Our dealers sell to jewellers, badge makers and small die shops, who engrave brass and steel in ordinary workshops.
They ask for an enclosed three-axis CNC engraving router that one person can run. Please design it.

1. Volume: 120 a year. Factory cost: 17,000 dollars at most.
2. Work: pieces up to 100 mm across and 100 mm high, and 25 kg with their fixture. Travel: at least 200 mm across, 230 mm front to back and 160 mm up and down.
3. Fixtures: customers clamp in 10 mm T-slots to DIN 650, 50 mm apart.
4. Cutting: customers own ER11 collets. We need at least 50,000 rpm, cutting forces up to 200 N, rapid moves of 4 m/min and positions that repeat within 0.01 mm.
5. Coolant: cutting is wet. At least 25 litres on board, and none on the floor or the electrics.
6. Supplies: 220 V, 50 Hz, single phase, on a 32 A circuit; 4.8 kW at most. Compressed air and chilled water come from the customer's units in 6 mm tubes.
7. Size: with the operator's controls taken off, at most 1,100 mm wide, 1,050 mm deep and 2,050 mm high. At most 700 kg.
8. Moving: two people roll it over a flat floor and set it level.
9. Safety: IEC 60204-1. The operator sees the work, but can't open the guard until the cutter is at rest. An emergency stop brings everything to rest within 5 seconds.
10. Controls: screen and full-size keyboard, usable while loading and while standing to the right of the guard. The keyboard lies 900 to 1,150 mm above the floor and bears 100 N from resting hands.
11. Service: the coolant container comes out at the front, and the electrics open without disturbing the working area.

# The design

**What the cutter asks of the frame**

The force is modest. A spindle of 2.4 kW at 60,000 rpm gives 0.38 N m, which is 190 N at the edge of a 4 mm cutter and agrees with the 200 N in the brief. Repeating within 0.01 mm is the hard part, so stiffness and freedom from play decide more than strength. The speed suits small cutters: at 60,000 rpm a 1 mm cutter runs at 188 m/min.

**A fixed bridge over a moving table**

I compare three layouts.

- A moving bridge would carry bridge, saddle and head, about 160 kg by estimate. A moving table carries about 70 kg with its 25 kg load. The bridge would also be pushed off centre whenever the head stands to one side.
- A table that moves both ways needs a single column behind it. With a table 360 mm deep and 230 mm of travel, the column stands at least 180 + 115 = 295 mm behind the spindle, and the frame opens like a bracket.
- With a fixed bridge the table moves in Y only, and the head in X and Z. The beam's rail seats lie 178 mm behind the spindle's axis, and both ends of the beam are held. This wins.

The table is 400 mm wide and passes between columns 440 mm apart. It has seven T-slots at 50 mm pitch.

Bed, bridge, carriage, table and saddle are cast iron. A welded frame would need stress relief and damps less. At 120 a year a simple pattern pays for itself. Rail seats and screw seats are milled in one set-up, and the rail seats are ground.

**One screw drive, used three times**

The cost aim decides this: all axes share the 400 W motor size, the 16 x 5 ground ball screw, coupling, bearings, motor bracket and end support. Only Z has a brake. Belts would be cheaper, but stretch under a changing cutting force.

Thrust is 1.27 x 2π x 0.9 / 0.005 = 1,436 N. The worst need is Z, going up at 2 m/s² while cutting: 17 kg x 11.8 + 200 = 400 N. At 5 m/min the screw turns at 1,000 rpm, and the motor allows 3,000. Peak thrust of 4.3 kN stays below the screw's 13.5 kN rating.

A preloaded nut and a matched pair of angular contact bearings take out the play. The far end floats. Limit switches trip 2.5 mm beyond the rated travel, and rubber buffers stop the slide at 5 mm.

Each axis has two size 20 rails and four blocks. The cutter's tip is 390 mm below the middle of the Z blocks, which stand 120 mm apart. A fore-and-aft force of 200 N puts 200 x 390 / 120 + 100 = 750 N on the lower pair, or 375 N a block, against a rating of 17.8 kN.

**Holding the spindle**

The spindle is bought: 80 mm, water-cooled, with a drawbar released by air and a holder for ER11. A slit aluminium clamp grips it on an aluminium Z plate, which keeps the lifted mass low. Purge air keeps coolant out of its nose, and a pressure switch stops the inverter if that air fails.

**Iron and cabinet don't touch**

The stand is welded from fourteen 60 x 60 x 4 tubes. The bed rests on four pads, faced to one plane after welding. Iron, slides and work weigh about 395 kg. If one cross rail took all of that, as two loads of 1,940 N each 241 mm from its ends, it would see about 32 MPa; S235 yields at 235.

Posts, panels and doors hang on the stand, so a slammed door doesn't push on the bridge. Posts are folded from 2 mm sheet and panels from 1.5 mm. At this volume the sheet metal is laser-cut and folded, with no press tools. Oversize holes take up the stand's welding tolerance. Four levelling casters of 250 kg each carry the machine.

**Keeping coolant where it belongs**

A stainless funnel lies under the bed. Its floor falls 2 degrees to an 80 mm drain with a basket. Collars surround the pads, sealed by sponge rings, so the funnel carries no load of the bed. Bellows cover the X and Y ways; sheet guards and a wiper close Z.

The tank stands below with a 25 micron bag. Its lid is sunk and slotted, so a full bag spills into the tank. Drives and switchgear sit in their own bay at the rear of the base, sealed from the tank by a gasket and cooled by a fan with a filter. Leads hang in a drip loop before they enter through foam blocks.

**Cables and hoses on moving parts**

Two conduits loop from frame to saddle. The left one carries Z motor and switch leads and an oil tube, the right one spindle power, air, water and coolant. The right-hand lines then follow the head through a drag chain of 63 mm radius.

**Controls on an arm**

A console beside the window would need 545 + 566 = 1,111 mm before any posts, over the width limit, and could not be turned. So it hangs on an arm at the right post. The arm swings 75 degrees and the console turns another 75. The arm joins milled aluminium blocks with steel tube, and the cables run inside.

With 100 N at the shelf's farthest corner, 700 mm from the pivot, and 20 kg at 354 mm, the pivot sees 140 N m. Its 35/25 mm steel sleeve has a section modulus of 3,110 mm³, so it sees 45 MPa where it leaves the arm; C45 yields at 305 or more.

**Stopping, then opening**

Two stop buttons feed a safety relay. It calls a controlled stop, applies the Z brake, then removes the axes' torque. The inverter brakes the spindle into a resistor, in 3.3 s by estimate. The front door's guard lock releases only when torque is off and a monitor finds the spindle still.

**Building and servicing it**

Weld the stand, face its pads and coat it. Fit the Y axis to the bed, and lay in the funnel. Dowel and bolt the bridge to the bed, lower both, then add the table. Saddle, head and covers follow, then electrics and tank, posts, doors and panels, and last the arm and its console.

Second dowels sit in slots that point at the first, so the scatter between separately drilled pairs can't jam them. For service, the tank slides 55 mm to the right, clear of the left jamb, and out through the base doors. The rear cover opens the electrical bay.

**Check against the brief**

1. Cost: not costed; the parts must be priced against the 17,000 dollars before release. The shared drive, simple castings, folded sheet and a bought controller serve it.
2. Travel: met, 230 x 260 x 180 mm. The tip reaches 187 mm above the table, which leaves 87 mm over a 100 mm piece for fixture and clearance. The 25 kg load: met for thrust and blocks; the table needs 70 x 2 + 200 = 340 N, and weighs 0.7 kN even if one block took it all.
3. T-slots: met, 10 mm wide and 50 mm apart.
4. ER11, 60,000 rpm and 5 m/min: met. Thrust and blocks bear 200 N. Repeating within 0.01 mm: to be tested.
5. Coolant: met; 30 litres stand 143 mm deep in a 235 mm tank. Tightness: to be tested.
6. Supplies: voltage and tubes met; three 6 mm fittings take water and air. Spindle, axes and 24 V supply deliver 2.4 + 1.2 + 0.15 = 3.75 kW, which leaves 1.05 kW for losses. That is little with everything at full load, so the 4.8 kW is to be tested, and the inverter's power capped if it is exceeded. The 32 A isn't shown: 4.8 kW is 22 A at a power factor of one, but the drives draw more, so the current must be measured too, and a line choke added if it passes 32 A.
7. Size: met, 980 x 920 x 1,850 mm, or 1,012 mm deep if the arm's wall bracket stays on. Mass: met, 610 kg.
8. Moving: the casters' 1,000 kg rating covers it, as do the 750 kg of any three; their screw-down pads level it. The push is to be tested.
9. The window and guard lock are there, and the isolator's handle is 625 mm up. Stopping within 5 s and the IEC 60204-1 tests: to be tested.
10. Screen and keyboard: met, 13.3 inch and 104 keys. Keyboard height: met, 1,020 mm. Both positions: met, with the arm swung to the right; swung forward, the console can stand in the front door's way, so the arm's stop groove must be shortened. The 100 N: the pivot's sleeve bears it where it leaves the arm; its cable window and the arm are to be worked out, and bracket, shelf and bearer are to be tested.
11. Service: met; the 380 mm tank passes 570 mm between the jambs, and the bay opens at the rear.

Weak spots still open: the tip stops 7 mm above the table, so thinner work needs packing; the dealers must say who supplies it. The nut housings have no dowels, and their four M5 screws hold about 4.2 kN by friction, just under the 4.3 kN peak, so the drives need a torque limit, not yet set. Clinch nuts give the panel screws only 2.9 mm of thread, so their tightening torque must be tested. The panes' silicone bond is unproven and needs a test in coolant, laser-cut edges need deburring, and each dowel slot needs a pin gauge.

design.py (build123d, millimetres) builds the pieces and their assembly, and ends with product, the parts list, where each made piece names the folder of its shop programs. Its other words: bodies: what moves as one, the first standing still; joins: how the copies of a body hold; joints: a tree, each at 0 in the pose drawn; stops: copies that meet at the end of a range; couples: gears, screws, belts and cables; cables: drawn only; order: each copy with the way it comes from, and how far; show: about six seconds of the product at work; slings: cloth or cord fast to two bodies; carries: the load of its use; yearly: how many are made in a year; spec: the ratings, loads, sizes and flows of such a product; drives: what moves each axis; tools: tool points with their payload. Part 1 of 6:

FILE: design.py
"""Enclosed three-axis CNC engraving router: cast bed and bridge on a welded stand, in a sheet-steel cabinet with a swing-arm console."""
import math

from build123d import *


# Sheet, plate and threads
SHEET, HEAVY, PLATE, PANE = 1.5, 2, 10, 5
PITCH = {3: 0.5, 4: 0.7, 5: 0.8, 6: 1, 8: 1.25, 12: 1.75, 16: 2}
CORE = {3: 2.5, 4: 3.3, 5: 4.2, 6: 5, 8: 6.8, 12: 10.2, 16: 14}
CLEAR = {3: 3.4, 4: 4.5, 5: 5.5, 6: 6.6, 8: 9, 12: 13.5, 16: 17.5}
LOOSE = {4: 5.5, 6: 7.5, 8: 13}  # holes that take up the welded stand's tolerance
COUNTERBORE = {3: 6, 4: 7.5, 5: 9.5, 6: 11, 8: 14, 12: 20, 16: 25}
CLINCH_HOLE, RIVET_HOLE, RIVET_HEAD = 5.4, 9, 1.5  # M4 clinch nuts in sheet, M6 rivet nuts in tube
LEAD_IN = 0.5
DOWEL_FLOAT, DOWEL_PLAY, DOWEL_BAND = 1, 0.02, 0.01  # the slot for a pair's second dowel: room along, room across, plus or minus on its width

# Cabinet
WIDTH, DEPTH, HEIGHT, GROUND = 980, 920, 1850, 80
POST_FACE, POST_SIDE, POST_CHAMFER, POST_FLANGE = 151, 140, 12, 205  # from the cabinet's corner
DOOR_RECESS, DOOR_JAMB = 56, 162
PANEL_RECESS, PANEL_JAMB = 20, 155
WAIST = (635, 803)
NOTCH, NOTCH_DEPTH = (985, 1665), 9
UPPER_STUDS, LOWER_STUDS, STUD_INSET = (860, 1325, 1790), (190, 480), 110
JAMB_Y = DOOR_RECESS - DEPTH / 2
PANEL_X, PANEL_Y = WIDTH / 2 - PANEL_RECESS, DEPTH / 2 - PANEL_RECESS
JAMB_SCREW, POST_SCREW, PANEL_SCREW, PANEL_EDGE = 193, 170, 195, 185  # from the corner
PANEL_ROWS = (190, 480, 760, 1100, 1440, 1780)
ROOF_LIP, ROOF_ROW = 30, 1831
PANEL_TOP, REAR_SPLIT = HEIGHT - ROOF_LIP - 1, 580
SIDE_WINDOW, REAR_WINDOW, PANE_LAP = (420, 1000, 1540), (340, 845, 1535), 26  # width, sill, head

# Doors
DOOR_WIDTH, DOOR_DEPTH, DOOR_GAP = 616, 20, 3
DOOR_Y = JAMB_Y - 2 - DOOR_DEPTH
FRONT_DOOR, BASE_DOOR = (637, 1846), (82, 633)
WINDOW = (566, 760, 1806)
GLAZING_X, GLAZING_ROWS, STRIP_WIDTH, PANE_HOLE = 294, (778, 1114, 1452, 1788), 18, 5.5
HINGE_LEAF, HINGE_PROUD, HINGE_HALF, HINGE_HOLES, HINGE_SCREW_Y = 6, 4, 30, (8, 22), 18
HINGE_X, HINGE_Y = DOOR_WIDTH / 2 + HINGE_LEAF, DOOR_Y - HINGE_PROUD
FRONT_HINGES, BASE_HINGES = (900, 1640), (220, 480)
LOCK_X, LOCK_Z, LOCK_SIZE, LOCK_CUTOUT, LOCK_PIVOT = 41, 353, (28, 95), (22, 82), 26
CATCH_X, CATCH_ROWS, CATCH_PITCH = 60, (860, 1700), 34
FINGER_NOTCH, FINGER_Z = (140, 12), sum(CATCH_ROWS) / 2
KEY_X, KEY_Z, KEY_STUDS, KEY_BLADE, KEY_SLOT = 300, FINGER_Z, 50, (3, 16, 40), (9, 22)  # the guard lock's key on the front door
GUARD_LOCK, GUARD_LOCK_SCREWS = (30, 40, 155), (50, 110)  # screws: below the key
GUTTER_Z, GUTTER_PITCH, GUTTER_DAM, GUTTER_SPOUT = 734, 12, (17.5, 10), (504, 56)  # dam: reach, height; spout: width, reach
JAMB_SEAL, LIP_BITE = (750, 1815), 0.3
BOLT_X, BOLT_AXIS, BOLT_THROW, BOLT_STUDS, KEEPER_Z = -40, 11, 20, 26, 130
BOLT_Z = KEEPER_Z + PLATE + 38
STRAP_Z = {"base": 420, "front": 680}  # earth straps of the doors

# Stand
TUBE, TUBE_WALL, TUBE_RADIUS = 60, 4, 8
STAND_X, STAND_FRONT, STAND_REAR = PANEL_X - HEAVY - RIVET_HEAD, JAMB_Y + HEAVY + RIVET_HEAD, PANEL_Y - HEAVY - RIVET_HEAD
STAND_Y, STAND_DEPTH = (STAND_FRONT + STAND_REAR) / 2, STAND_REAR - STAND_FRONT
STAND_FOOT, STAND_TOP = GROUND + PLATE, 570
PAD_D, PAD_TOP, PAD_THREAD = 40, 611.5, 28
RAIL_ROWS = (STAND_FOOT + TUBE / 2, STAND_TOP - TUBE / 2)
CROSS_LENGTH, SIDE_LENGTH = 2 * (STAND_X - TUBE), STAND_DEPTH - 2 * TUBE
FLOOR_Z, FLOOR_LAP = STAND_FOOT + TUBE + HEAVY, 30
CASTER_X, CASTER_Y, CASTER_HOLES, CASTER_PLATE, CASTER_TOP = 440, 410, 58, 86, 4
SERVICE_X, SERVICE_Y, SERVICE_FLANGE = (103, 290), -260, 40

# Funnel and coolant
FLANGE_Z, FUNNEL_LOW, FUNNEL_FALL, FUNNEL_GAP, FLANGE_LAP = 700, 574, 2, 20, 8  # the floor falls toward the front, in degrees
FUNNEL_RUN, FUNNEL_LEFT_RUN = 40, 100  # the left side leans clear of the isolator
COLLAR_D, COLLAR_TOP, COLLAR_RING = 60, 610, (36, 59, 12)  # the sponge ring between pad and collar, when free
FITTED_RING = (PAD_D - 1, COLLAR_D - 2 * HEAVY + 1, COLLAR_RING[2])  # it is drawn as squeezed, to half a millimetre into each
SEAL_GAP, SEAL_GRIP, SEAL_LIP, SEAL_BITE = 6, 8, 3, 1.2  # the sponge is 9 wide when free
BEAD = (16, 6)  # sealant over the edge seal: width, height
DRAIN, SPOUT_D, SPOUT_LENGTH, STRAINER_RIM, STRAINER_DEPTH = (-250, -292), 80, 75, 1, 60
DUCT, DUCT_SIZE, DUCT_ENDS, DUCT_PLUG = (368, 330), (60, 80), (590, 740), 30
TANK, TANK_AT, LID_SINK, LID_LAP, LID_GAP = (380, 560, 235), (-145, -88), 25, 10, 4
BAG_D, BAG_DEPTH, BAG_AT, OVERFLOW_AT, OVERFLOW_SLOT = 180, 100, (-225, -262), (-225, -120), (120, 6)
PUMP_AT, PUMP_D, PUMP_HOLES = (-30, 110), 70, 90

# Linear axes. Each is laid out in its own frame: x toward the motor, z up from the rail seat
X_TRAVEL, Y_TRAVEL, Z_TRAVEL = 230, 260, 180
X_POSE, Y_POSE, Z_POSE = 10, 120, 65  # from mid travel
SHORT_RAIL, LONG_RAIL, RAIL_PITCH, RAIL_WIDTH, RAIL_HEIGHT, RAIL_GRIP = 420, 480, 60, 20, 17.5, 9  # size 20 profile rail
BLOCK_HEIGHT, BLOCK_HOLES, BLOCK_GRIP = 30, (36, 32), 10.5
NARROW_GAUGE, WIDE_GAUGE, SHORT_BASE, LONG_BASE = 110, 190, 100, 120
SHOULDER = (5, 3)
CHANNEL, CHANNEL_DEPTH, CENTRE_HEIGHT = 80, 34, 32
SCREW_Z = CENTRE_HEIGHT - CHANNEL_DEPTH
SCREW_D, SCREW_LEAD, JOURNAL, TAIL = 16, 5, 12, 10
NUT_D, NUT_LENGTH, NUT_FLANGE, NUT_CIRCLE = 28, 50, 10, 38  # DIN 69051 flanged nut
HOUSING_WIDTH, HOUSING_BELOW, HOUSING_HOLES = 56, 20, (18, 40)
HOUSING_BORE = NUT_D + 0.5  # clear of the nut, which its flange alone holds
FIXED_BEARING, FLOATING_BEARING = (JOURNAL, 28, 8), (TAIL, 26, 8)  # 7001 and 6000
BRACKET_LENGTH, BRACKET_WIDTH, BRACKET_BOLTS, BOLT_SPAN, BOLT_GRIP = 80, 60, (10, 52), 46, 40
COUPLING_BORE, COUPLING_WINDOW, COUPLING_AT, COUPLING_LENGTH = 33, (48, 28), 31, 40
BEARING_SHOULDER, WINDOW_AT, WINDOW_RADIUS, PILOT_DEPTH = 3, 22, 9, 4
BEARING_NIP = 0.2  # the outer rings stand proud of their seat, so that the cap clamps them
MOTOR_PILOT, MOTOR_CIRCLE, MOTOR_SHAFT, MOTOR_FLANGE, MOTOR_LENGTH, BRAKE_MOTOR_LENGTH = 50, 70, 14, 7, 100, 140  # 60 mm servo flange
CAP_SIZE, CAP_THICK, CAP_GRIP, CAP_HOLES, CAP_BORE = 44, 12, 6, 28, 22
SUPPORT_THICK, SUPPORT_ABOVE, FLOAT = 20, 24, 4
BUFFER, BUFFER_STUD, BUFFER_OFFSET = 8, 10, 17
OVERRUN = 5  # from the end of the rated travel to the buffer; the limit switch trips half way
SENSOR_BEYOND, SENSOR_HOLES = (NUT_LENGTH + OVERRUN) / 2, 16
OIL_PORT = (NUT_LENGTH / 2 - NUT_FLANGE / 2, -30.5, 9)
OIL_HEIGHT, OIL_CROSS, DISTRIBUTOR_LENGTH, DISTRIBUTOR_SCREWS, BLOCK_LENGTH, NIPPLE = 24, -4, 12, 90, 77.5, 2
PIN, PIN_SEAT, BRACKET_PINS, SUPPORT_PINS = 6, 8, (10, 70), (-7, 22)  # dowels under the motor bracket and the end support
BLOCK_WIDTH, DATUM_OFFSET, DATUM_SEAT = 44, -21, 10  # two dowels in each slide bear on the first rail's blocks

# Castings
STOCK, DRAFT, POCKET_DRAFT = 3, 1, 2
SPINDLE_Y, BED_SEAT, BEAM_Z, Z_MIDDLE = -20, 750, 1200, 1325
BED_ENDS, BED_WIDTH, BED_DECK, BED_PAD = (-305, 388), 400, -8, 292
BED_FOOT = PAD_TOP - BED_SEAT
BED_RIM = BED_FOOT + 5.5
BED_BOLT_ROWS, BED_BOLT_SPAN, BED_BOLT_GRIP, FOOT_D = (-275, 280), 330, 106, 52
WING_START, WING_SPAN, COLUMN_SEAT, BED_CHANNEL_END = 172, 664, -5, -230
COLUMN_INSIDE, COLUMN_WIDTH, COLUMN_DEPTH, ARCH_RADIUS = 220, 100, 190, 60
COLUMN_X = COLUMN_INSIDE + COLUMN_WIDTH / 2
COLUMN_CENTRE, COLUMN_BOLTS, COLUMN_GRIP, DOWEL = 97, (120, 50), 33, 10
BEAM_LENGTH, BEAM_HEIGHT, BEAM_DEPTH, BEAM_FACE = 750, 160, 140, -6
COLUMN_FOOT = BEAM_Z - BED_SEAT - COLUMN_SEAT
HOLD_DOWN, BED_HOLD_ROWS, BRIDGE_HOLD_ROWS = 8.5, (-200, -40, 120), (125, 255, 380)  # holes that hold the castings on the mill
CARRIAGE = (200, 340, 26)
TABLE = (360, 400, 32)
SLOTS, SLOT_PITCH, SLOT_NECK, SLOT_TEE = 7, 50, (10, 9), (17, 8)  # DIN 650 T-slot 10: width, height
TABLE_BOLTS, TABLE_GRIP, TABLE_RELIEF = (120, 250), 20, 6
TABLE_TOP = BED_SEAT + BLOCK_HEIGHT + CARRIAGE[2] + TABLE[2]
SADDLE_ENDS, SADDLE_WIDTH, SADDLE_THICK, SADDLE_WINGS, WING_END = (-210, 290), 160, 50, 180, -40

# Head
Z_PLATE_ENDS, Z_PLATE_WIDTH, Z_PLATE_THICK = (-310, 100), 154, 18
SPINDLE_D, SPINDLE_NOSE, SPINDLE_LENGTH, TOOL_TIP = 80, 1052, 274, 1000
CLAMP_WIDTH, CLAMP_BACK, CLAMP_FRONT, CLAMP_HEIGHT, CLAMP_Z = 137, 50, 58, 76, 1150
CLAMP_BOLTS, CLAMP_GRIP, CLAMP_DOWEL, CLAMP_SLIT = (50, 108), 9.5, 6, 2
PINCH_Y, PINCH_ROWS, PINCH_GRIP, COVER_SCREWS = 48, (-20, 20), 20, (-24, 24)
HEAD_COVER, HEAD_COVER_FRONT, HEAD_COVER_BACK = (1096, 1445), 64, 40
Z_GUARD, Z_GUARD_FRONT, Z_GUARD_ROWS = (1282, 1569), 54, (1320, 1540)
HOOD, HOOD_FRONT, HOOD_ROW = (1570, 1735), 104, 1592
SKIRT_LOW, SKIRT_BACK, SKIRT_SIDE, SKIRT_ROWS, SKIRT_GAP, WIPER_LIP = SADDLE_ENDS[0] - SHEET, -40, -22, (1150, 1247), 1, 5
CHAIN_D, CHAIN_WIDTH, CHAIN_Y, CHAIN_LEGS, CHAIN_TOPS, CHAIN_END, CHAIN_SCREWS = 20, 33, 13.5, (-57, 69), (1440, 1550), 25, 12  # moving end, fixed end; from the spindle's axis
HEAD_EARTH, Z_GUARD_EARTH, HOOD_EARTHS = (-30, 1350), (1555, 28), ((1700, -30), (1700, -55))
CONDUIT_D, CONDUIT_HOLE, LEFT_CONDUIT, REAR_CONDUIT = 28, 32, (1636, 10), (1660, 55)
BEAM_COVER, BEAM_COVER_START, STANDOFF_X = (131, 166, 51.5), 245, 310
GUARD_ENDS, GUARD_FOOT, GUARD_SCREW, GUARD_SHAPE = (-275, 364), 23, 13, (290, 37, 54)  # width, shoulder, crown
Y_BELLOWS, X_BELLOWS, PLEAT, BELLOWS_FRAME = (286, 36, 53), (164, 46, 46), 14, 5
PLEAT_OPENING = 0.8  # the most that a bellows is drawn out, as a part of its cloth
Y_FRAME_HOLES, X_FRAME_HOLES, Y_EARS, X_EARS = (274, 20), (90, 40), (312, 43), (100, 51)  # span, height
SETTER_AT, SETTER_HOLES = (125, 75), 36
BRIDGE_EARTH = (-290, 0, -CHANNEL_DEPTH)
HOLDER_AXIS, TOP_HOLDERS, BACK_HOLDERS = 22, ((-130, -68), (-210, -68)), ((-364, -40), (-364, 50))  # of the conduits
NOZZLE_Z, NOZZLE_HOLES = 1160, 20
BRIDGE_Y = SPINDLE_Y + CLAMP_BACK + Z_PLATE_THICK + 2 * BLOCK_HEIGHT + SADDLE_THICK
SADDLE_Y = BRIDGE_Y - BLOCK_HEIGHT - SADDLE_THICK

# Console arm
ARM_X, ARM_OFFSET, ARM_Z, ARM_YAW, ARM_REACH = 412, 52, 628, -16, 354
WALL_PLATE, WALL_BOLTS, BRACKET_BODY = (124, 94), (104, 70), (80, 73)
ARM_WIDTH, ARM_HEIGHT, HEAD_RADIUS, HEAD_ROUND, LINK_ENDS = 64, 66, 36, 3, (92, 240)
LINK, RISER, ARM_WALL, ARM_RADIUS, CORNER_RADIUS = (60, 60), (80, 60), 4, 8, 6
FLUTE, ELBOW_BEVEL = (20, 1), 4  # the flute runs along both sides of the arm: width, depth
SOCKET_WALL, SOCKET_RADIUS = 3, 6.5  # the tubes' ends are milled out to fit the spigots
ELBOW_TOP, ELBOW_CHAMFER, RISER_LENGTH, RISER_CAP = 130, (55, 35), 238, 18
SPIGOT, SPIGOT_PLAY, SPIGOT_SCREWS, CABLE_BORE, CABLE_WELL, CABLE_DROP = 45, 0.1, 36, 28, 30, 55
SLEEVE_D, SLEEVE_BORE, SLEEVE_SEAT, SLEEVE_REACH, SLEEVE_THREAD = 35, 25, 56, 54, 11
SLEEVE_WINDOW, SLEEVE_PIN_HOLE, SLEEVE_SCREW, SLEEVE_SCREW_HEAD = 24, 7, 9, 29.5  # set screw: from the seat's mouth, from the axis
SLEEVE_PRESS, SLEEVE_PLAY, SLEEVE_PITCH, SLEEVE_RELIEF, SLEEVE_NECK = 0.06, 0.06, 1.5, 3, 32.6
BUSH_D, BUSH_FLANGE, BUSH_SEAT, NUT_RECESS, WASHER_D = 39, 2, 40, 56, 52
STOP_PIN, STOP_HOLE, STOP_LENGTH, STOP_SEAT, STOP_RADIUS, STOP_GROOVE = 8, 7.97, 24, 16, 30, (9, 8)
ARM_SWING, CONSOLE_SWING = (-75, 0), (-30, 45)
MOUNT, MOUNT_HOLES, BEARER_HOLES = (140, 76, 70), (110, 48), (124, 52)
MOUNT_COVER, MOUNT_COVER_Z, MOUNT_COVER_SCREWS = (116, 36), 50, 96
MOUNT_WINDOW = 18
MOUNT_Z = ARM_Z + 2 * BUSH_FLANGE + ELBOW_TOP + RISER_LENGTH + RISER_CAP

# Console: places on its face are across from the middle, and up from the lower edge
CONSOLE, CONSOLE_FRONT, CONSOLE_LEAN, CONSOLE_LIP = (545, 125, 338), 55, 10, 20
CONTROLLER, CONTROLLER_AT, CONTROLLER_SCREWS = (422, 265), (-36, 171), (384, 255)
SCREEN, SCREEN_AT = (296, 166), (-64, 187)
PANEL_STOP, PANEL_BUTTONS = (137, 245), ((137, 195), (137, 162))
CASE_STOP, START_AT, HALT_AT, GROMMET_AT = (228, 243), (228, 180), (228, 120), (205, 26)
BUTTON_HOLE, SMALL_BUTTON_HOLE, GROMMET_HOLE = 22.5, 19.2, 20  # IEC 60947-5-1 size 22
BACK_SCREWS = (480, CONSOLE[2] - 24)
SHELF, SHELF_LIP, SHELF_BACK, SHELF_Y = (565, 160), 18, 26, -MOUNT[1] / 2 - 1
SHELF_STUDS = [(s * x, y, 0) for s in (-1, 1) for x, y in ((30, -29), (240, -128))]
CONSOLE_CLIP, CONSOLE_EARTH, CLIP_HOLE, CLIP_TAB = -85, (-200, 20), 20, 3
KEYBOARD, KEYBOARD_X, MOUSE_X = (450, 136, 22), -48, 230

# Electrical plate, seen from the rear: across from the middle, and height above the floor
BOARD_WALL_Y, BOARD_WALL, BAY_DEPTH, BAY_SIDE = 230, (660, STAND_TOP - TUBE - 8), 200, 306
BAY_SCREWS, GASKET_GRIP, GASKET_LIP = (640, 100), 8, 1.5
ENTRY_AT, ENTRY_THICK, DRIP_LOOP = (386, 280), 20, 65  # along y, and height
DRIVE_ROW = 380
DRIVE, DRIVE_AT = (45, 160, 120), [(x, DRIVE_ROW) for x in (-80, -25, 30)]
INVERTER, INVERTER_AT = (110, 180, 130), (120, DRIVE_ROW)
RESISTOR, RESISTOR_AT = (30, 165, 60), (208, DRIVE_ROW)
SUPPLY, SUPPLY_AT = (30, 159, 97), (262, DRIVE_ROW)
FILTER, FILTER_AT = (60, 100, 50), (245, 222)
BOARD, BOARD_AT, BOARD_HOLES, BOARD_LIFT = (160, 100, 1.6), (-195, DRIVE_ROW), (150, 90), 8
DIN_RAIL, DIN_AT, DIN_PITCH = 500, (-42, 210), 180
BREAKER = (36, 85, 70)
SWITCHGEAR = {"Main breaker": ([176], (54, 85, 70)), "Control breaker": ([129], BREAKER), "Contactor": ([86, 39], (45, 80, 85)), "Terminal block": ([-19], (66, 56, 45)), "Axis breaker": ([-72], BREAKER),
              "Safety relay": ([-115], (45, 100, 110)), "Standstill monitor": ([-151], (22.5, 100, 110)), "Earth terminal": ([-225], (121, 56, 45))}
TERMINAL_PITCH, SIGNAL_PITCH = 11, 5.5
INPUT_PLUGS = sorted((s * (13 + 16 * k), 40) for s in (-1, 1) for k in range(4))
OUTPUT_PLUGS = sorted((s * (16 + 20 * k), -41) for s in (-1, 1) for k in range(3))
SUPPLY_PLUG, CONTROL_PLUG, PLUG_HEIGHT = (71, -15), (-72, 8), 9
FAN_AT, FAN_SIZE, FAN_HOLES, FAN_BORE, FAN_DEPTH, FAN_FLANGE, FILTER_BASE = (30, 240), 120, 105, 115.6, 25, 4, 3
PLATE_EARTH, COVER_EARTH, FLOOR_EARTH, REAR_EARTH = (-250, 470), (-200, 310), (-360, 150), (250, 630)
POST_EARTH_Z, ROOF_EARTH = 1740, (380, 330)
ISOLATOR_AT, INLET_AT, PANEL_EARTH = (215, 625), (80, 230), (170, 330)  # along y, and height; IEC 60204-1 asks 600 at least for the handle
ISOLATOR, ISOLATOR_HOLES = (64, 64, 52), 48
BULKHEADS, LAMP_Z, LAMP_HOLES = [(200, 420 + 30 * k) for k in range(3)], 1680, 400

# Service bracket, seen from the front: across from the middle, and height above the floor
OILER, OILER_AT = (110, 170, 100), (162, 260)
AIR_UNIT, AIR_UNIT_AT = (60, 110, 60), (254, 400)

UP, DOWN, LEFT, RIGHT, FRONT, BACK = (0, 0, 1), (0, 0, -1), (-1, 0, 0), (1, 0, 0), (0, -1, 0), (0, 1, 0)
ON, UNDER = (Align.CENTER, Align.CENTER, Align.MIN), (Align.CENTER, Align.CENTER, Align.MAX)
BOTH = (-1, 1)


# ---------------------------------------------------------------- Features, used inside a BuildPart

def facing(point, way):
    return Plane(origin=point, z_dir=way).location


def grid(dx, dy, z=0, at=(0, 0)):
    """The corners of a rectangle; a side of 0 leaves a pair."""
    return sorted({(at[0] + i * dx / 2, at[1] + j * dy / 2, z) for i in BOTH for j in BOTH})


def level(points, z):
    return [(p[0], p[1], z) for p in points]


def polar(radius, angle):
    return radius * math.cos(math.radians(angle)), radius * math.sin(math.radians(angle))


def block(xs, ys, zs, mode=Mode.ADD):
    with Locations((sum(xs) / 2, sum(ys) / 2, sum(zs) / 2)):
        Box(abs(xs[1] - xs[0]), abs(ys[1] - ys[0]), abs(zs[1] - zs[0]), mode=mode)


def bosses(points, way, d, height):
    with Locations(*[facing(p, way) for p in points]):
        Cylinder(d / 2, height, align=ON)


def holes(points, way, d, depth):
    """Holes into the face that looks along way."""
    with Locations(*[facing(p, way) for p in points]):
        Cylinder(d / 2, depth, align=UNDER, mode=Mode.SUBTRACT)


def tapped(points, way, d, depth):
    """Blind threads, drilled three pitches deeper."""
    holes(points, way, d, depth)
    holes(points, way, CORE[d], depth + 3 * PITCH[d])


def counterbored(points, way, d, thickness, grip):
    holes(points, way, CLEAR[d], thickness)
    holes(points, way, COUNTERBORE[d], thickness - grip)


def seats(points, way, d, depth):
    """Fitting bores with a lead-in."""
    holes(points, way, d, depth)
    with Locations(*[facing(p, way) for p in points]):
        Cone(d / 2, d / 2 + LEAD_IN, LEAD_IN, align=UNDER, mode=Mode.SUBTRACT)


def dowel_seats(pair, way, d, depth):
    """A fitting bore locates the piece on the first dowel; a slot that points at the bore clocks it on the second."""
    first, second = map(Vector, pair)
    seats([first], way, d, depth)
    mouth = Plane(second, x_dir=second - first, z_dir=-Vector(way))
    with BuildSketch(mouth) as slot:
        SlotCenterToCenter(DOWEL_FLOAT, d + DOWEL_PLAY)
    extrude(slot.sketch, depth, mode=Mode.SUBTRACT)
    with BuildSketch(mouth) as lead_in:
        SlotCenterToCenter(DOWEL_FLOAT, d + DOWEL_PLAY + 2 * LEAD_IN)
    extrude(lead_in.sketch, LEAD_IN, taper=45, mode=Mode.SUBTRACT)


def outline(points):
    """A polygon in the open sketch, whichever way round its corners are listed."""
    area = sum(a[0] * b[1] - a[1] * b[0] for a, b in zip(points, [*points[1:], points[0]]))
    Polygon(*(points if area > 0 else points[::-1]), align=None)


def turned(*profile, plane=Plane.XZ, axis=Axis.Z):
    """Revolves a profile of (diameter, height)."""
    with BuildSketch(plane) as section:
        outline([(d / 2, z) for d, z in profile])
    revolve(section.sketch, axis)


def folded(plane, points, t, span, side=1):
    """Sheet folded along a line of points, with its metal to the left (side 1) or right, and inside radii of one thickness."""
    line = [Vector(*p) for p in points]
    ways = [(b - a).normalized() for a, b in zip(line, line[1:])]
    normals = [Vector(-w.Y, w.X) * side for w in ways]
    other = [p + (m + n) * (t / (1 + m.dot(n))) for p, m, n in zip(line, [normals[0], *normals], [*normals, normals[-1]])]
    with BuildSketch(plane.offset(span[0])) as section:
        outline([(p.X, p.Y) for p in line + other[::-1]])
        for k in range(1, len(line) - 1):
            outside, inside = (line[k], other[k]) if ways[k].dot(normals[k - 1]) > 0 else (other[k], line[k])
            fillet(section.vertices().sort_by_distance(inside)[0], t)
            fillet(section.vertices().sort_by_distance(outside)[0], 2 * t)
    extrude(section.sketch, span[1] - span[0], dir=plane.z_dir)


def tray(xs, ys, depth, t=SHEET):
    """A pan with its face on z = 0 and four flanges folded down, relieved at the corners."""
    relief = 2 * t + 0.5
    folded(Plane.XZ, [(xs[0], -depth), (xs[0], 0), (xs[1], 0), (xs[1], -depth)], t, (relief - ys[1], -relief - ys[0]), -1)
    folded(Plane.YZ, [(ys[0], -depth), (ys[0], 0), (ys[1], 0), (ys[1], -depth)], t, (xs[0] + relief, xs[1] - relief), -1)


def box_tube(size, wall, radius, length, plane=Plane.XY):
    with BuildSketch(plane) as section:
        RectangleRounded(*size, radius)
        RectangleRounded(size[0] - 2 * wall, size[1] - 2 * wall, radius - wall, mode=Mode.SUBTRACT)
    extrude(section.sketch, length)


def drafted(xs, ys, z0, z1, radius, mode=Mode.ADD):
    """A cast pad or pocket: its size holds at z0, and it widens toward z1."""
    grow = abs(z1 - z0) * math.tan(math.radians(POCKET_DRAFT))
    with BuildPart() as body:
        with BuildSketch(Plane.XY.offset(z1)):
            with Locations((sum(xs) / 2, sum(ys) / 2)):
                RectangleRounded(abs(xs[1] - xs[0]) + 2 * grow, abs(ys[1] - ys[0]) + 2 * grow, radius + grow)
        extrude(amount=z0 - z1, taper=POCKET_DRAFT)
        if mode == Mode.SUBTRACT:
            fillet(body.edges().filter_by_position(Axis.Z, z0 - 0.01, z0 + 0.01), radius / 2)
    add(body.part, mode=mode)


# ---------------------------------------------------------------- Stand

def make_leg():
    with BuildPart() as leg:
        box_tube((TUBE, TUBE), TUBE_WALL, TUBE_RADIUS, STAND_TOP - STAND_FOOT)
    return leg.part


def stand_rail(length):
    box_tube((TUBE, TUBE), TUBE_WALL, TUBE_RADIUS, length, Plane.YZ.offset(-length / 2))


def make_front_rail():
    with BuildPart() as rail:
        stand_rail(CROSS_LENGTH)
        holes([(s * (WIDTH / 2 - JAMB_SCREW), -TUBE / 2, 0) for s in BOTH], FRONT, RIVET_HOLE, TUBE_WALL)
        holes([(s * CATCH_X + k * CATCH_PITCH / 2, -TUBE / 2, 0) for s in BOTH for k in BOTH], FRONT, 4, TUBE_WALL)
    return rail.part


def make_rear_rail():
    with BuildPart() as rail:
        stand_rail(CROSS_LENGTH)
        holes([(s * (WIDTH / 2 - POST_SCREW), TUBE / 2, 0) for s in BOTH], BACK, RIVET_HOLE, TUBE_WALL)
    return rail.part


def make_side_rail():
    with BuildPart() as rail:
        stand_rail(SIDE_LENGTH)
        holes([(s * (DEPTH / 2 - POST_SCREW) - STAND_Y, -TUBE / 2, 0) for s in BOTH], FRONT, RIVET_HOLE, TUBE_WALL)
    return rail.part


def make_bed_rail():
    with BuildPart() as rail:
        stand_rail(SIDE_LENGTH)
    return rail.part


PADS = [(s * BED_BOLT_SPAN / 2, SPINDLE_Y + row, STAND_TOP) for row in BED_BOLT_ROWS for s in BOTH]


def make_bed_pad():
    """The four are faced to one plane, drilled and tapped after the stand is welded."""
    with BuildPart() as pad:
        Cylinder(PAD_D / 2, PAD_TOP - STAND_TOP, align=ON)
        tapped([(0, 0, PAD_TOP - STAND_TOP)], UP, 16, PAD_THREAD)
    return pad.part


BASE_CLIP = (SERVICE_X[1], SERVICE_Y + SERVICE_FLANGE / 2, STAND_TOP - TUBE - 22)


def service_holes(y):
    return [(x, y, z) for x, z, _ in lug_holes(OILER, OILER_AT) + lug_holes(AIR_UNIT, AIR_UNIT_AT)]


def make_service_bracket():
    """Holds the oiler and the air unit just behind the right door."""
    (left, right), back = SERVICE_X, SERVICE_Y + SERVICE_FLANGE
    with BuildPart() as bracket:
        folded(Plane.XY, [(left, back), (left, SERVICE_Y), (right, SERVICE_Y), (right, back)], HEAVY, (FLOOR_Z, STAND_TOP - TUBE))
        holes(service_holes(SERVICE_Y), FRONT, CLINCH_HOLE, HEAVY)
        holes([Vector(BASE_CLIP) - Vector(0, 0, CLIP_HOLE)], RIGHT, CLINCH_HOLE, HEAVY)
    return bracket.part


def make_caster_plate():
    with BuildPart() as plate:
        with BuildSketch():
            RectangleRounded(CASTER_PLATE, CASTER_PLATE, (CASTER_PLATE - CASTER_HOLES) / 2)
        extrude(amount=PLATE)
        holes(grid(CASTER_HOLES, CASTER_HOLES), DOWN, 6, PLATE)
    return plate.part


def make_arm_plate():
    """Takes the console arm's bolts behind the right post."""
    with BuildPart() as plate:
        with BuildSketch():
            RectangleRounded(*WALL_PLATE, 4)
            with Locations((0, WALL_PLATE[1] / 2 - CABLE_DROP)):
                Circle(CABLE_BORE / 2 + 2, mode=Mode.SUBTRACT)
        extrude(amount=PLATE)
        holes(grid(*WALL_BOLTS, PLATE), UP, 8, PLATE)
    return plate.part


ARM_WEB = (DEPTH / 2 + STAND_FRONT - SHEET - HEAVY - PLATE, 42, 86)  # reach, height at the stand, height at the plate


def make_arm_web():
    reach, root, tip = ARM_WEB
    rise = ARM_Z - WALL_PLATE[1] / 2 - RAIL_ROWS[1]
    with BuildPart() as web:
        with BuildSketch():
            outline([(0, -root / 2), (0, root / 2), (-reach, rise + tip / 2), (-reach, rise - tip / 2)])
        extrude(amount=PLATE / 2, both=True)
    return web.part


def make_bolt_keeper():
    """Stands out from the lower front rail; the left door's bolt drops into its slot."""
    reach = STAND_FRONT - DOOR_Y - SHEET
    with BuildPart() as keeper:
        with BuildSketch() as plan:
            Rectangle(40, reach - 1, align=(Align.CENTER, Align.MAX))
            fillet(plan.vertices().group_by(Axis.Y)[0], 5)
            with Locations((0, BOLT_AXIS - reach)):
                SlotOverall(16, 10, mode=Mode.SUBTRACT)
        extrude(amount=PLATE)
    return keeper.part


WALL_FOOT_SCREWS = grid(*BAY_SCREWS, FLOOR_Z, (0, BOARD_WALL_Y + 80))


def make_floor():
    with BuildPart() as floor:
        with BuildSketch():
            Rectangle(CROSS_LENGTH + 2 * FLOOR_LAP, SIDE_LENGTH - 16)
            Rectangle(CROSS_LENGTH - 16, SIDE_LENGTH + 2 * FLOOR_LAP)
        extrude(amount=HEAVY)
        holes([(x, y - STAND_Y, HEAVY) for x, y, _ in WALL_FOOT_SCREWS], UP, CLINCH_HOLE, HEAVY)
        holes([(FLOOR_EARTH[0], FLOOR_EARTH[1] - STAND_Y, HEAVY)], UP, 4, HEAVY)
    return floor.part


# ---------------------------------------------------------------- Funnel and tank

DUCT_BORE = [side - 2 * HEAVY for side in DUCT_SIZE]
FUNNEL_FLOOR = Plane(Pos(0, STAND_FRONT + FUNNEL_GAP + FUNNEL_RUN, FUNNEL_LOW) * Rot(FUNNEL_FALL, 0, 0))


def on_funnel(x, y):
    """The point of the sloping floor over a place."""
    return Vector(x, y, FUNNEL_LOW + (y - FUNNEL_FLOOR.origin.Y) * math.tan(math.radians(FUNNEL_FALL)))


DRAIN_FRAME = Pos(on_funnel(*DRAIN)) * Rot(FUNNEL_FALL, 0, 0)


def make_funnel():
    """One blank with a sloping floor and four sloping sides; the corner seams are TIG-welded."""
    relief, seam, start, normal = 3, 0.1, 4, FUNNEL_FLOOR.z_dir
    rim, floor = [], []
    for i, j in ((-1, -1), (1, -1), (1, 1), (-1, 1)):
        rim.append(Vector(i * (STAND_X - FUNNEL_GAP), STAND_Y + j * (STAND_DEPTH / 2 - FUNNEL_GAP), FLANGE_Z))
        y, run = rim[-1].Y - j * FUNNEL_RUN, FUNNEL_RUN if i > 0 else FUNNEL_LEFT_RUN
        floor.append(on_funnel(rim[-1].X - i * run * (FLANGE_Z - on_funnel(0, y).Z) / (FLANGE_Z - FUNNEL_LOW), y))
    with BuildPart() as funnel:
        with BuildSketch(FUNNEL_FLOOR):
            outline([tuple(FUNNEL_FLOOR.to_local_coords(p))[:2] for p in floor])
            offset(amount=-relief)
        extrude(amount=-SHEET)
        for a, b, over_a, over_b in zip(floor, floor[1:] + floor[:1], rim, rim[1:] + rim[:1]):
            along, length = (b - a).normalized(), (b - a).length
            section = Plane(a, x_dir=along.cross(normal), z_dir=-along)
            up = section.to_local_coords(over_a)
            slope = math.hypot(up.X, up.Y)
            folded(section, [(-10, 0), (0, 0), (10 * up.X / slope, 10 * up.Y / slope)], SHEET, (start - length, -start), -1)
            wall = Plane(a, x_dir=along, z_dir=along.cross(over_a - a))
            first, last, far = (over_a - a).dot(along), (over_b - b).dot(along), wall.to_local_coords(over_b).Y
            with BuildSketch(wall):
                outline([(seam + first * start / slope, start), (length - seam + last * start / far, start), (length - seam + last, far), (seam + first, slope)])
            extrude(amount=SHEET)
        holes([on_funnel(*DRAIN)], normal, SPOUT_D, SHEET)
        holes([on_funnel(x, y) for x, y, _ in PADS], normal, COLLAR_D + 0.15, SHEET)
        with BuildSketch(FUNNEL_FLOOR):
            with Locations(tuple(FUNNEL_FLOOR.to_local_coords(on_funnel(*DUCT)))[:2]):
                RectangleRounded(DUCT_SIZE[0], DUCT_SIZE[1] + 0.15, 2 * HEAVY)
        extrude(amount=-SHEET, mode=Mode.SUBTRACT)
    return funnel.part


def make_funnel_collar():
    """Welded into the floor round each bed pad: the funnel stands on these, and carries no load of the bed."""
    with BuildPart() as collar:
        Cylinder(COLLAR_D / 2, COLLAR_TOP - STAND_TOP, align=ON)
        Hole(COLLAR_D / 2 - HEAVY)
    return collar.part


def chamber_plan(gap, step=(POST_FLANGE, POST_FLANGE + 10)):
    """The inside of posts, panels and door, less a gap; step is where it leaves a post and meets a panel."""
    jamb, panel = POST_FLANGE - HEAVY, [(PANEL_RECESS, step[0]), (PANEL_RECESS - HEAVY, step[1])]
    front = [(jamb, DOOR_Y + DEPTH / 2 + SHEET - HEAVY), (jamb, DOOR_RECESS), *FRONT_POST[1:-1], *panel]
    rear = [*panel[::-1], *REAR_POST[-2:0:-1], *[p[::-1] for p in panel]]
    half = [(WIDTH / 2 - a, k * (DEPTH / 2 - b)) for k, corner in zip(BOTH, (front, rear)) for a, b in corner]
    line = [Vector(*p) for p in half + [(-x, y) for x, y in half[::-1]]]
    normals = [Vector(a.Y - b.Y, b.X - a.X).normalized() for a, b in zip([line[-1], *line], [*line, line[0]])]
    with BuildSketch() as plan:
        outline([tuple(p + (m + n) * ((HEAVY + gap) / (1 + m.dot(n))))[:2] for p, m, n in zip(line, normals, normals[1:])])
    return plan.sketch


def make_funnel_flange():
    """Welded on the funnel's rim: it reaches into the posts and under the window, and carries the edge seal."""
    plan = chamber_plan(SEAL_GAP)
    with BuildPart() as flange:
        with BuildSketch():
            add(plan)
            with Locations((0, STAND_Y)):
                RectangleRounded(2 * (STAND_X - FUNNEL_GAP - FLANGE_LAP), STAND_DEPTH - 2 * (FUNNEL_GAP + FLANGE_LAP), 6, mode=Mode.SUBTRACT)
        extrude(amount=SHEET)
    return flange.part


def make_drain_spout():
    with BuildPart() as spout:
        Cylinder(SPOUT_D / 2, SPOUT_LENGTH, align=UNDER)
        Hole(SPOUT_D / 2 - HEAVY)
    return spout.part


def make_cable_duct():
    with BuildPart() as duct:
        box_tube(DUCT_SIZE, HEAVY, 2 * HEAVY, DUCT_ENDS[1] - DUCT_ENDS[0])
    return duct.part


def make_tank():
    w, d, h = TANK
    with BuildPart() as tank:
        folded(Plane.YZ, [(-d / 2, h), (-d / 2, 0), (d / 2, 0), (d / 2, h)], SHEET, (SHEET - w / 2, w / 2 - SHEET))
    return tank.part


def make_tank_end():
    with BuildPart() as end:
        with BuildSketch():
            RectangleRounded(TANK[1], TANK[2], 2 * SHEET)
        extrude(amount=SHEET / 2, both=True)
    return end.part


def make_tank_lid():
    """Sunk below the tank's rim, with open sides and slots: what a full bag spills stays in the tank."""
    x, wall, edge = TANK[0] / 2 - SHEET - LID_GAP, TANK[1] / 2 - SHEET - HEAVY - 2, TANK[1] / 2 + LID_LAP
    bag, pump, slots = ((at[0] - TANK_AT[0], at[1] - TANK_AT[1]) for at in (BAG_AT, PUMP_AT, OVERFLOW_AT))
    with BuildPart() as lid:
        folded(Plane.YZ, [(-edge, LID_SINK), (-wall, LID_SINK), (-wall, 0), (wall, 0), (wall, LID_SINK), (edge, LID_SINK)], HEAVY, (-x, x), -1)
        holes([(*bag, 0)], UP, BAG_D + 1, HEAVY)
        holes([(*pump, 0)], UP, PUMP_D + 2, HEAVY)
        holes(grid(PUMP_HOLES, 0, 0, pump), UP, CLEAR[4], HEAVY)
        with BuildSketch():
            with Locations(slots):
                with GridLocations(1, 14, 1, 4):
                    SlotOverall(*OVERFLOW_SLOT)
        extrude(amount=-HEAVY, mode=Mode.SUBTRACT)
    return lid.part


# ---------------------------------------------------------------- What the three axes share

def rail_holes(length, gauge, z=0):
    count = int((length - 14) // RAIL_PITCH) + 1
    return sorted({((k - (count - 1) / 2) * RAIL_PITCH, s * gauge / 2, z) for k in range(count) for s in BOTH})


def block_holes(base, gauge, z):
    return [p for x, y, _ in grid(base, gauge) for p in grid(*BLOCK_HOLES, z, (x, y))]


def housing_holes(z):
    return grid(*HOUSING_HOLES, z, (-NUT_FLANGE / 2, 0))


def drive_ends(travel):
    """The end support's face and the motor bracket's face."""
    reach = (travel + NUT_LENGTH) / 2 + OVERRUN + BUFFER
    return -reach, reach + CAP_THICK


def drive_holes(travel, z):
    tail, head = drive_ends(travel)
    return [(x, s * BOLT_SPAN / 2, z) for x in (tail - SUPPORT_THICK / 2, *(head + b for b in BRACKET_BOLTS)) for s in BOTH]


def drive_pins(travel, z):
    tail, head = drive_ends(travel)
    return [(head + x, 0, z) for x in BRACKET_PINS] + grid(0, SUPPORT_PINS[1], z, (tail + SUPPORT_PINS[0], 0))


def datum_pins(base, gauge, z):
    return grid(base, 0, z, (DATUM_OFFSET, (gauge - BLOCK_WIDTH - PIN) / 2))


def distributor_holes(z):
    return grid(0, DISTRIBUTOR_SCREWS, z)


def slide_holes(base, gauge, z):
    return block_holes(base, gauge, z) + housing_holes(z) + distributor_holes(z)


def sensor_holes(travel, z):
    return grid(travel + 2 * SENSOR_BEYOND, SENSOR_HOLES, z)


def guide_seats(length, gauge, travel, floor_thread=12):
    """The first rail's shoulder, the screw drive's dowel holes, and the threads for rails, screw drive and limit switches."""
    edge = (gauge - RAIL_WIDTH) / 2
    block((-length / 2, length / 2), (edge - SHOULDER[0], edge), (0, SHOULDER[1]))
    tapped(rail_holes(length, gauge), UP, 5, 13)
    tapped(drive_holes(travel, -CHANNEL_DEPTH), UP, 5, floor_thread)
    seats(drive_pins(travel, -CHANNEL_DEPTH), UP, PIN, PIN_SEAT + 1)
    tapped(sensor_holes(travel, -CHANNEL_DEPTH), UP, 3, 8)


def ring_of(x, diameter, angles):
    return [(x, *polar(diameter / 2, a)) for a in angles]


NUT_ANGLES, CORNER_ANGLES = (0, 45, 135, 180, 225, 315), (45, 135, 225, 315)
BRACKET_DOWELS = [(x, 0, -CENTRE_HEIGHT) for x in BRACKET_PINS]
SUPPORT_DOWELS = grid(0, SUPPORT_PINS[1], -CENTRE_HEIGHT, (SUPPORT_PINS[0], 0))


def cap_holes(x):
    return [(x, y, z) for y, z, _ in grid(CAP_HOLES, CAP_HOLES)]


def make_motor_bracket():
    """Holds the fixed bearings at one end and the motor at the other; the screw runs along x."""
    half = BRACKET_WIDTH / 2
    bearings = 2 * FIXED_BEARING[2]
    with BuildPart() as bracket:
        block((BEARING_NIP, BRACKET_LENGTH), (-half, half), (-CENTRE_HEIGHT, half))
        holes([(0, 0, 0)], LEFT, CAP_BORE, BRACKET_LENGTH)
        seats([(BEARING_NIP, 0, 0)], LEFT, FIXED_BEARING[1], bearings - BEARING_NIP)
        holes([(BRACKET_LENGTH, 0, 0)], RIGHT, COUPLING_BORE, BRACKET_LENGTH - bearings - BEARING_SHOULDER)
        seats([(BRACKET_LENGTH, 0, 0)], RIGHT, MOTOR_PILOT, PILOT_DEPTH)
        with BuildSketch(Plane.XY.offset(half)):
            with Locations((WINDOW_AT + COUPLING_WINDOW[0] / 2, 0)):
                RectangleRounded(*COUPLING_WINDOW, WINDOW_RADIUS)
        extrude(amount=-half, mode=Mode.SUBTRACT)
        counterbored([(x, s * BOLT_SPAN / 2, half) for x in BRACKET_BOLTS for s in BOTH], UP, 5, half + CENTRE_HEIGHT, BOLT_GRIP)
        tapped(cap_holes(0), LEFT, 4, 10)
        dowel_seats(BRACKET_DOWELS, DOWN, PIN, PIN_SEAT + 1)
        tapped(ring_of(BRACKET_LENGTH, MOTOR_CIRCLE, CORNER_ANGLES), RIGHT, 5, 11)
    return bracket.part


def make_bearing_cap():
    with BuildPart() as cap:
        with BuildSketch():
            RectangleRounded(CAP_SIZE, CAP_SIZE, 4)
            Circle(CAP_BORE / 2, mode=Mode.SUBTRACT)
        extrude(amount=CAP_THICK)
        counterbored(grid(CAP_HOLES, CAP_HOLES, CAP_THICK), UP, 4, CAP_THICK, CAP_GRIP)
        holes([(0, BUFFER_OFFSET, CAP_THICK)], UP, 4, CAP_THICK)
    return cap.part


def make_end_support():
    """The floating bearing's outer ring is free to slide in its bore."""
    with BuildPart() as support:
        block((-SUPPORT_THICK, 0), (-BRACKET_WIDTH / 2, BRACKET_WIDTH / 2), (-CENTRE_HEIGHT, SUPPORT_ABOVE))
        seats([(0, 0, 0)], RIGHT, FLOATING_BEARING[1], SUPPORT_THICK)
        counterbored(grid(0, BOLT_SPAN, SUPPORT_ABOVE, (-SUPPORT_THICK / 2, 0)), UP, 5, SUPPORT_ABOVE + CENTRE_HEIGHT, BOLT_GRIP)
        tapped([(0, 0, BUFFER_OFFSET)], RIGHT, 4, BUFFER_STUD + 2)
        dowel_seats(SUPPORT_DOWELS, DOWN, PIN, PIN_SEAT + 1)
    return support.part


NUT_FACE = NUT_LENGTH / 2 - NUT_FLANGE


def make_nut_housing():
    """It has no dowels, and the nut is free in its bore: the screw centres both. The flange is tightened last, with the nut run up to the end support."""
    with BuildPart() as housing:
        block((-NUT_LENGTH / 2, NUT_FACE), (-HOUSING_WIDTH / 2, HOUSING_WIDTH / 2), (-HOUSING_BELOW, CENTRE_HEIGHT))
        holes([(NUT_FACE, 0, 0)], RIGHT, HOUSING_BORE, NUT_LENGTH - NUT_FLANGE)
        tapped(ring_of(NUT_FACE, NUT_CIRCLE, NUT_ANGLES), RIGHT, 5, 12)
        tapped(housing_holes(CENTRE_HEIGHT), UP, 5, 11)
        holes([(OIL_CROSS, HOUSING_WIDTH / 2, OIL_HEIGHT - SCREW_Z)], BACK, CLEAR[5], HOUSING_WIDTH)  # for the oil tube
    return housing.part


# ---------------------------------------------------------------- Bed, bridge and slides

COLUMN_ON_BED = BRIDGE_Y + COLUMN_CENTRE - SPINDLE_Y
BED_FEET = [(row, s * BED_BOLT_SPAN / 2, BED_FOOT) for row in BED_BOLT_ROWS for s in BOTH]
GUARD_HOLES = [(end + s * GUARD_SCREW, k * WIDE_GAUGE / 2, 0) for end, s in zip(GUARD_ENDS, BOTH) for k in BOTH]
BED_HOLDS = [(x, s * BED_BOLT_SPAN / 2, BED_DECK) for x in BED_HOLD_ROWS for s in BOTH]
BRIDGE_HOLDS = [(s * COLUMN_X, y, BEAM_FACE) for y in BRIDGE_HOLD_ROWS for s in BOTH]
BRIDGE_DOWELS = [(s * COLUMN_X, COLUMN_FOOT, -COLUMN_CENTRE) for s in BOTH]
TABLE_DOWELS = grid(0, TABLE_BOLTS[1])
CLAMP_DOWELS = [(s * CLAMP_BOLTS[1] / 2, CLAMP_BACK, 0) for s in BOTH]
COLUMN_PAD, DOWEL_SEAT, CLAMP_DOWEL_SEAT = (192, COLUMN_WIDTH + 8), 16, 9  # m6 dowels, drawn at their nominal size, lie shut in between blind H7 holes, or a hole and a slot
HOLDER_SEATS = [*[Pos(0, -BEAM_HEIGHT / 2, BEAM_FACE) * Rot(90 + DRAFT, 0, 0) * Pos(*at) for at in TOP_HOLDERS], *[Pos(*at, -BEAM_DEPTH) * Rot(180, 0, 90) for at in BACK_HOLDERS]]
HOLDER_THREAD = 10


def column_bolts(z):
    return [p for s in BOTH for p in grid(*COLUMN_BOLTS, z, (COLUMN_ON_BED, s * COLUMN_X))]

def pad_roots(casting, z):
    deck = casting.faces().filter_by(Plane.XY).filter_by_position(Axis.Z, z - 0.1, z + 0.1)[0]
    return [edge for wire in deck.inner_wires() for edge in wire.edges()]


def bed_casting():
    """As it leaves the sand: a ribbed box, open below, with stock on its pads."""
    front, rear = BED_ENDS
    with BuildPart() as casting:
        with BuildSketch(Plane.XY.offset(BED_DECK)) as plan:
            half = [(front, BED_WIDTH / 2), (WING_START, BED_WIDTH / 2), (WING_START, WING_SPAN / 2), (rear, WING_SPAN / 2)]
            outline(half + [(x, -y) for x, y in half[::-1]])
            fillet(plan.vertices(), 14)
        extrude(amount=BED_RIM - BED_DECK, taper=DRAFT)
        drafted((front + 4, rear - 4), (-BED_PAD / 2, BED_PAD / 2), SHOULDER[1] + STOCK, BED_DECK, 8)
        drafted((BED_CHANNEL_END + STOCK, rear - 20), (STOCK + 2 - CHANNEL / 2, CHANNEL / 2 - STOCK - 2), STOCK - CHANNEL_DEPTH, 10, 10, Mode.SUBTRACT)
        for xs in ((-284, -75), (-53, 155), (177, 366)):  # pockets between the ribs
            drafted(xs, (-78, 78), -54, BED_RIM - 1, 14, Mode.SUBTRACT)
        for s in BOTH:
            for xs in ((-244, -5), (17, 249), (311, 366)):
                drafted(xs, (s * 110, s * 178), -30, BED_RIM - 1, 14, Mode.SUBTRACT)
            drafted((196, 362), (s * 206, s * 312), -40, BED_RIM - 1, 12, Mode.SUBTRACT)
            drafted([COLUMN_ON_BED + k * COLUMN_PAD[0] / 2 for k in BOTH], [s * COLUMN_X + k * COLUMN_PAD[1] / 2 for k in BOTH], COLUMN_SEAT + STOCK, BED_DECK, 8)
        fillet(pad_roots(casting, BED_DECK), 3)
        with Locations(*level(BED_FEET, BED_RIM)):
            Cone(FOOT_D / 2 - 1, FOOT_D / 2, BED_RIM - BED_FOOT + STOCK, align=UNDER)
    return casting.part


def make_bed():
    front, rear = BED_ENDS
    with BuildPart() as bed:
        add(bed_casting())
        block(BED_ENDS, (-WING_SPAN / 2, WING_SPAN / 2), (BED_FOOT - 10, BED_FOOT), Mode.SUBTRACT)
        block(BED_ENDS, (-BED_WIDTH / 2, BED_WIDTH / 2), (0, 10), Mode.SUBTRACT)
        for s in BOTH:
            block(BED_ENDS, (s * BED_WIDTH / 2, s * WING_SPAN / 2), (COLUMN_SEAT, 10), Mode.SUBTRACT)
        with BuildSketch():
            with Locations((BED_CHANNEL_END, 0)):
                RectangleRounded(rear - front, CHANNEL, 12, align=(Align.MIN, Align.CENTER))
        extrude(amount=-CHANNEL_DEPTH, mode=Mode.SUBTRACT)
        guide_seats(LONG_RAIL, WIDE_GAUGE, Y_TRAVEL)
        tapped(GUARD_HOLES, UP, 5, 13)
        holes(BED_HOLDS, UP, HOLD_DOWN, 30)
        counterbored(level(BED_FEET, BED_DECK), UP, 16, BED_DECK - BED_FOOT, BED_BOLT_GRIP)
        counterbored(column_bolts(COLUMN_SEAT - 50), DOWN, 12, 50, COLUMN_GRIP)
        seats(grid(0, 2 * COLUMN_X, COLUMN_SEAT, (COLUMN_ON_BED, 0)), UP, DOWEL, DOWEL_SEAT + 1)
    return bed.part


def bridge_casting():
    """Beam and columns in one, cored out from the back; the columns point along +y."""
    outer, foot = COLUMN_INSIDE + COLUMN_WIDTH, COLUMN_FOOT + 2 * STOCK
    with BuildPart() as casting:
        with BuildSketch(Plane.XY.offset(BEAM_FACE)) as portal:
            half = [(BEAM_LENGTH / 2, -BEAM_HEIGHT / 2), (BEAM_LENGTH / 2, BEAM_HEIGHT / 2), (outer, BEAM_HEIGHT / 2), (outer, foot), (COLUMN_INSIDE, foot), (COLUMN_INSIDE, BEAM_HEIGHT / 2)]
            outline(half + [(-x, y) for x, y in half[::-1]])
            fillet([v for v in portal.vertices() if abs(v.X) > COLUMN_X and v.Y < COLUMN_FOOT], 10)
            fillet([v for v in portal.vertices() if abs(v.X) < COLUMN_X and v.Y < COLUMN_FOOT], ARCH_RADIUS)
        extrude(amount=-COLUMN_DEPTH - BEAM_FACE, taper=DRAFT)
        with BuildSketch(Plane.YZ):  # the columns deepen toward their feet
            outline([(-BEAM_HEIGHT, -BEAM_DEPTH), (BEAM_HEIGHT / 2 + 10, -BEAM_DEPTH), (COLUMN_FOOT - 40, -COLUMN_DEPTH - 1), (-BEAM_HEIGHT, -COLUMN_DEPTH - 1)])
        extrude(amount=BEAM_LENGTH, both=True, mode=Mode.SUBTRACT)
        drafted((6 - BEAM_LENGTH / 2, BEAM_LENGTH / 2 - 6), (6 - BEAM_HEIGHT / 2, BEAM_HEIGHT / 2 - 6), SHOULDER[1] + STOCK, BEAM_FACE, 8)
        drafted((20 - BEAM_LENGTH / 2, BEAM_LENGTH / 2 - 20), (STOCK + 2 - CHANNEL / 2, CHANNEL / 2 - STOCK - 2), STOCK - CHANNEL_DEPTH, 10, 10, Mode.SUBTRACT)
        fillet(pad_roots(casting, BEAM_FACE), 3)
        for s in BOTH:  # pockets between the ribs
            for xs in ((11, 170), (192, 352)):
                drafted([s * x for x in xs], (-58, 58), -56, -BEAM_DEPTH - 1, 14, Mode.SUBTRACT)
            drafted((s * (COLUMN_X - 30), s * (COLUMN_X + 30)), (100, COLUMN_FOOT - 50), -52, -COLUMN_DEPTH - 1, 14, Mode.SUBTRACT)
            with Locations((s * 181, -64, -BEAM_DEPTH)):  # lugs that it lies on for machining
                Cone(8, 11, COLUMN_DEPTH - BEAM_DEPTH, align=UNDER)
    return casting.part


def make_bridge():
    length = (-BEAM_LENGTH / 2, BEAM_LENGTH / 2)
    with BuildPart() as bridge:
        add(bridge_casting())
        block(length, (-BEAM_HEIGHT / 2, BEAM_HEIGHT / 2), (0, 10), Mode.SUBTRACT)
        block(length, (-CHANNEL / 2, CHANNEL / 2), (-CHANNEL_DEPTH, 0), Mode.SUBTRACT)
        block(length, (COLUMN_FOOT, COLUMN_FOOT + 10), (-COLUMN_DEPTH, 0), Mode.SUBTRACT)
        guide_seats(SHORT_RAIL, NARROW_GAUGE, X_TRAVEL)
        holes(BRIDGE_HOLDS, UP, HOLD_DOWN, 50)
        tapped(grid(2 * STANDOFF_X, NARROW_GAUGE), UP, 5, 13)
        tapped([BRIDGE_EARTH], UP, 4, 9)
        for seat in HOLDER_SEATS:
            tapped([seat.position], Plane(seat).z_dir, 5, HOLDER_THREAD)
        tapped([(y, COLUMN_FOOT, COLUMN_ON_BED - COLUMN_CENTRE - x) for x, y, _ in column_bolts(0)], BACK, 12, 26)
        dowel_seats(BRIDGE_DOWELS, BACK, DOWEL, DOWEL_SEAT)
    return bridge.part


def ear_holes(ears, x, drop=0):
    return [(x, s * ears[0] / 2, ears[1] - drop) for s in BOTH]


def make_carriage():
    length, width, thick = CARRIAGE
    with BuildPart() as carriage:
        with BuildSketch():
            RectangleRounded(length, width, 4)
        extrude(amount=thick)
        counterbored(slide_holes(LONG_BASE, WIDE_GAUGE, thick), UP, 5, thick, BLOCK_GRIP)
        seats(datum_pins(LONG_BASE, WIDE_GAUGE, 0), DOWN, PIN, DATUM_SEAT + 1)
        holes(grid(*TABLE_BOLTS, thick), UP, 8, thick)
        seats(grid(0, TABLE_BOLTS[1], thick), UP, DOWEL, DOWEL_SEAT + 1)
        for s in BOTH:
            tapped(ear_holes(Y_EARS, s * length / 2, BLOCK_HEIGHT), (s, 0, 0), 4, 9)
    return carriage.part


SLOT_LINES = [(k - (SLOTS - 1) / 2) * SLOT_PITCH for k in range(SLOTS)]


def make_table():
    length, width, thick = TABLE
    with BuildPart() as table:
        with BuildSketch():
            RectangleRounded(length, width, 6)
        extrude(amount=thick)
        with BuildSketch(Plane.YZ):
            with Locations(*[(y, thick - SLOT_NECK[1] / 2) for y in SLOT_LINES]):
                Rectangle(*SLOT_NECK)
            with Locations(*[(y, thick - SLOT_NECK[1] - SLOT_TEE[1] / 2) for y in SLOT_LINES]):
                Rectangle(*SLOT_TEE)
        extrude(amount=length / 2, both=True, mode=Mode.SUBTRACT)
        counterbored(grid(*TABLE_BOLTS, thick), UP, 8, thick, TABLE_GRIP)
        holes(grid(*TABLE_BOLTS), DOWN, COUNTERBORE[8], TABLE_RELIEF)  # sinks the screws that hold it on the mill
        with Locations(*grid(*TABLE_BOLTS, TABLE_RELIEF)):
            Cone(COUNTERBORE[8] / 2, CLEAR[8] / 2, 1.5, align=ON, mode=Mode.SUBTRACT)
        dowel_seats(TABLE_DOWELS, DOWN, DOWEL, DOWEL_SEAT)
        tapped(grid(SETTER_HOLES, 0, thick, SETTER_AT), UP, 4, 9)
    return table.part


def on_saddle(points, z):
    """Places in the X axis's frame, as the saddle has them."""
    return [(BEAM_Z - Z_MIDDLE - p[1], p[0], z) for p in points]


def guard_screws(y):
    return [(row - Z_MIDDLE, y, -SADDLE_THICK / 2) for row in Z_GUARD_ROWS]


def hood_screws(y):
    return [(HOOD_ROW - Z_MIDDLE, y, -SADDLE_THICK / 2 + k * 13) for k in BOTH]


def skirt_screws(y):
    return [(row - Z_MIDDLE, y, SKIRT_SIDE / 2) for row in SKIRT_ROWS]


def make_saddle():
    """Rides on the X blocks and carries the Z rails; x points up."""
    low, high = SADDLE_ENDS
    floor = SADDLE_THICK - CHANNEL_DEPTH
    with BuildPart() as saddle:
        with BuildSketch() as plan:
            half = [(low, SADDLE_WINGS / 2), (WING_END - 20, SADDLE_WINGS / 2), (WING_END - 5, SADDLE_WIDTH / 2), (high, SADDLE_WIDTH / 2)]
            outline(half + [(x, -y) for x, y in half[::-1]])
            fillet(plan.vertices().filter_by_position(Axis.X, WING_END - 6, WING_END), 12)
        extrude(amount=-SADDLE_THICK)
        block(SADDLE_ENDS, (-CHANNEL / 2, CHANNEL / 2), (-CHANNEL_DEPTH, 0), Mode.SUBTRACT)
        guide_seats(SHORT_RAIL, NARROW_GAUGE, Z_TRAVEL, floor)
        counterbored(on_saddle(slide_holes(SHORT_BASE, NARROW_GAUGE, 0), 0), UP, 5, SADDLE_THICK, BLOCK_GRIP)
        seats(on_saddle(datum_pins(SHORT_BASE, NARROW_GAUGE, 0), -SADDLE_THICK), DOWN, PIN, DATUM_SEAT + 1)
        for s in BOTH:
            tapped(guard_screws(s * SADDLE_WIDTH / 2) + hood_screws(s * SADDLE_WIDTH / 2) + skirt_screws(s * SADDLE_WINGS / 2), (0, s, 0), 4, 9)
            tapped(on_saddle(ear_holes(X_EARS, s * SADDLE_WINGS / 2), X_EARS[1] - BLOCK_HEIGHT - SADDLE_THICK), (0, s, 0), 4, 9)
    return saddle.part


CLAMP_ON_PLATE = (CLAMP_Z - Z_MIDDLE - Z_POSE, 0)


def nozzle_holes(y):
    return [(NOZZLE_Z - Z_MIDDLE - Z_POSE + k * NOZZLE_HOLES / 2, y, Z_PLATE_THICK / 2) for k in BOTH]
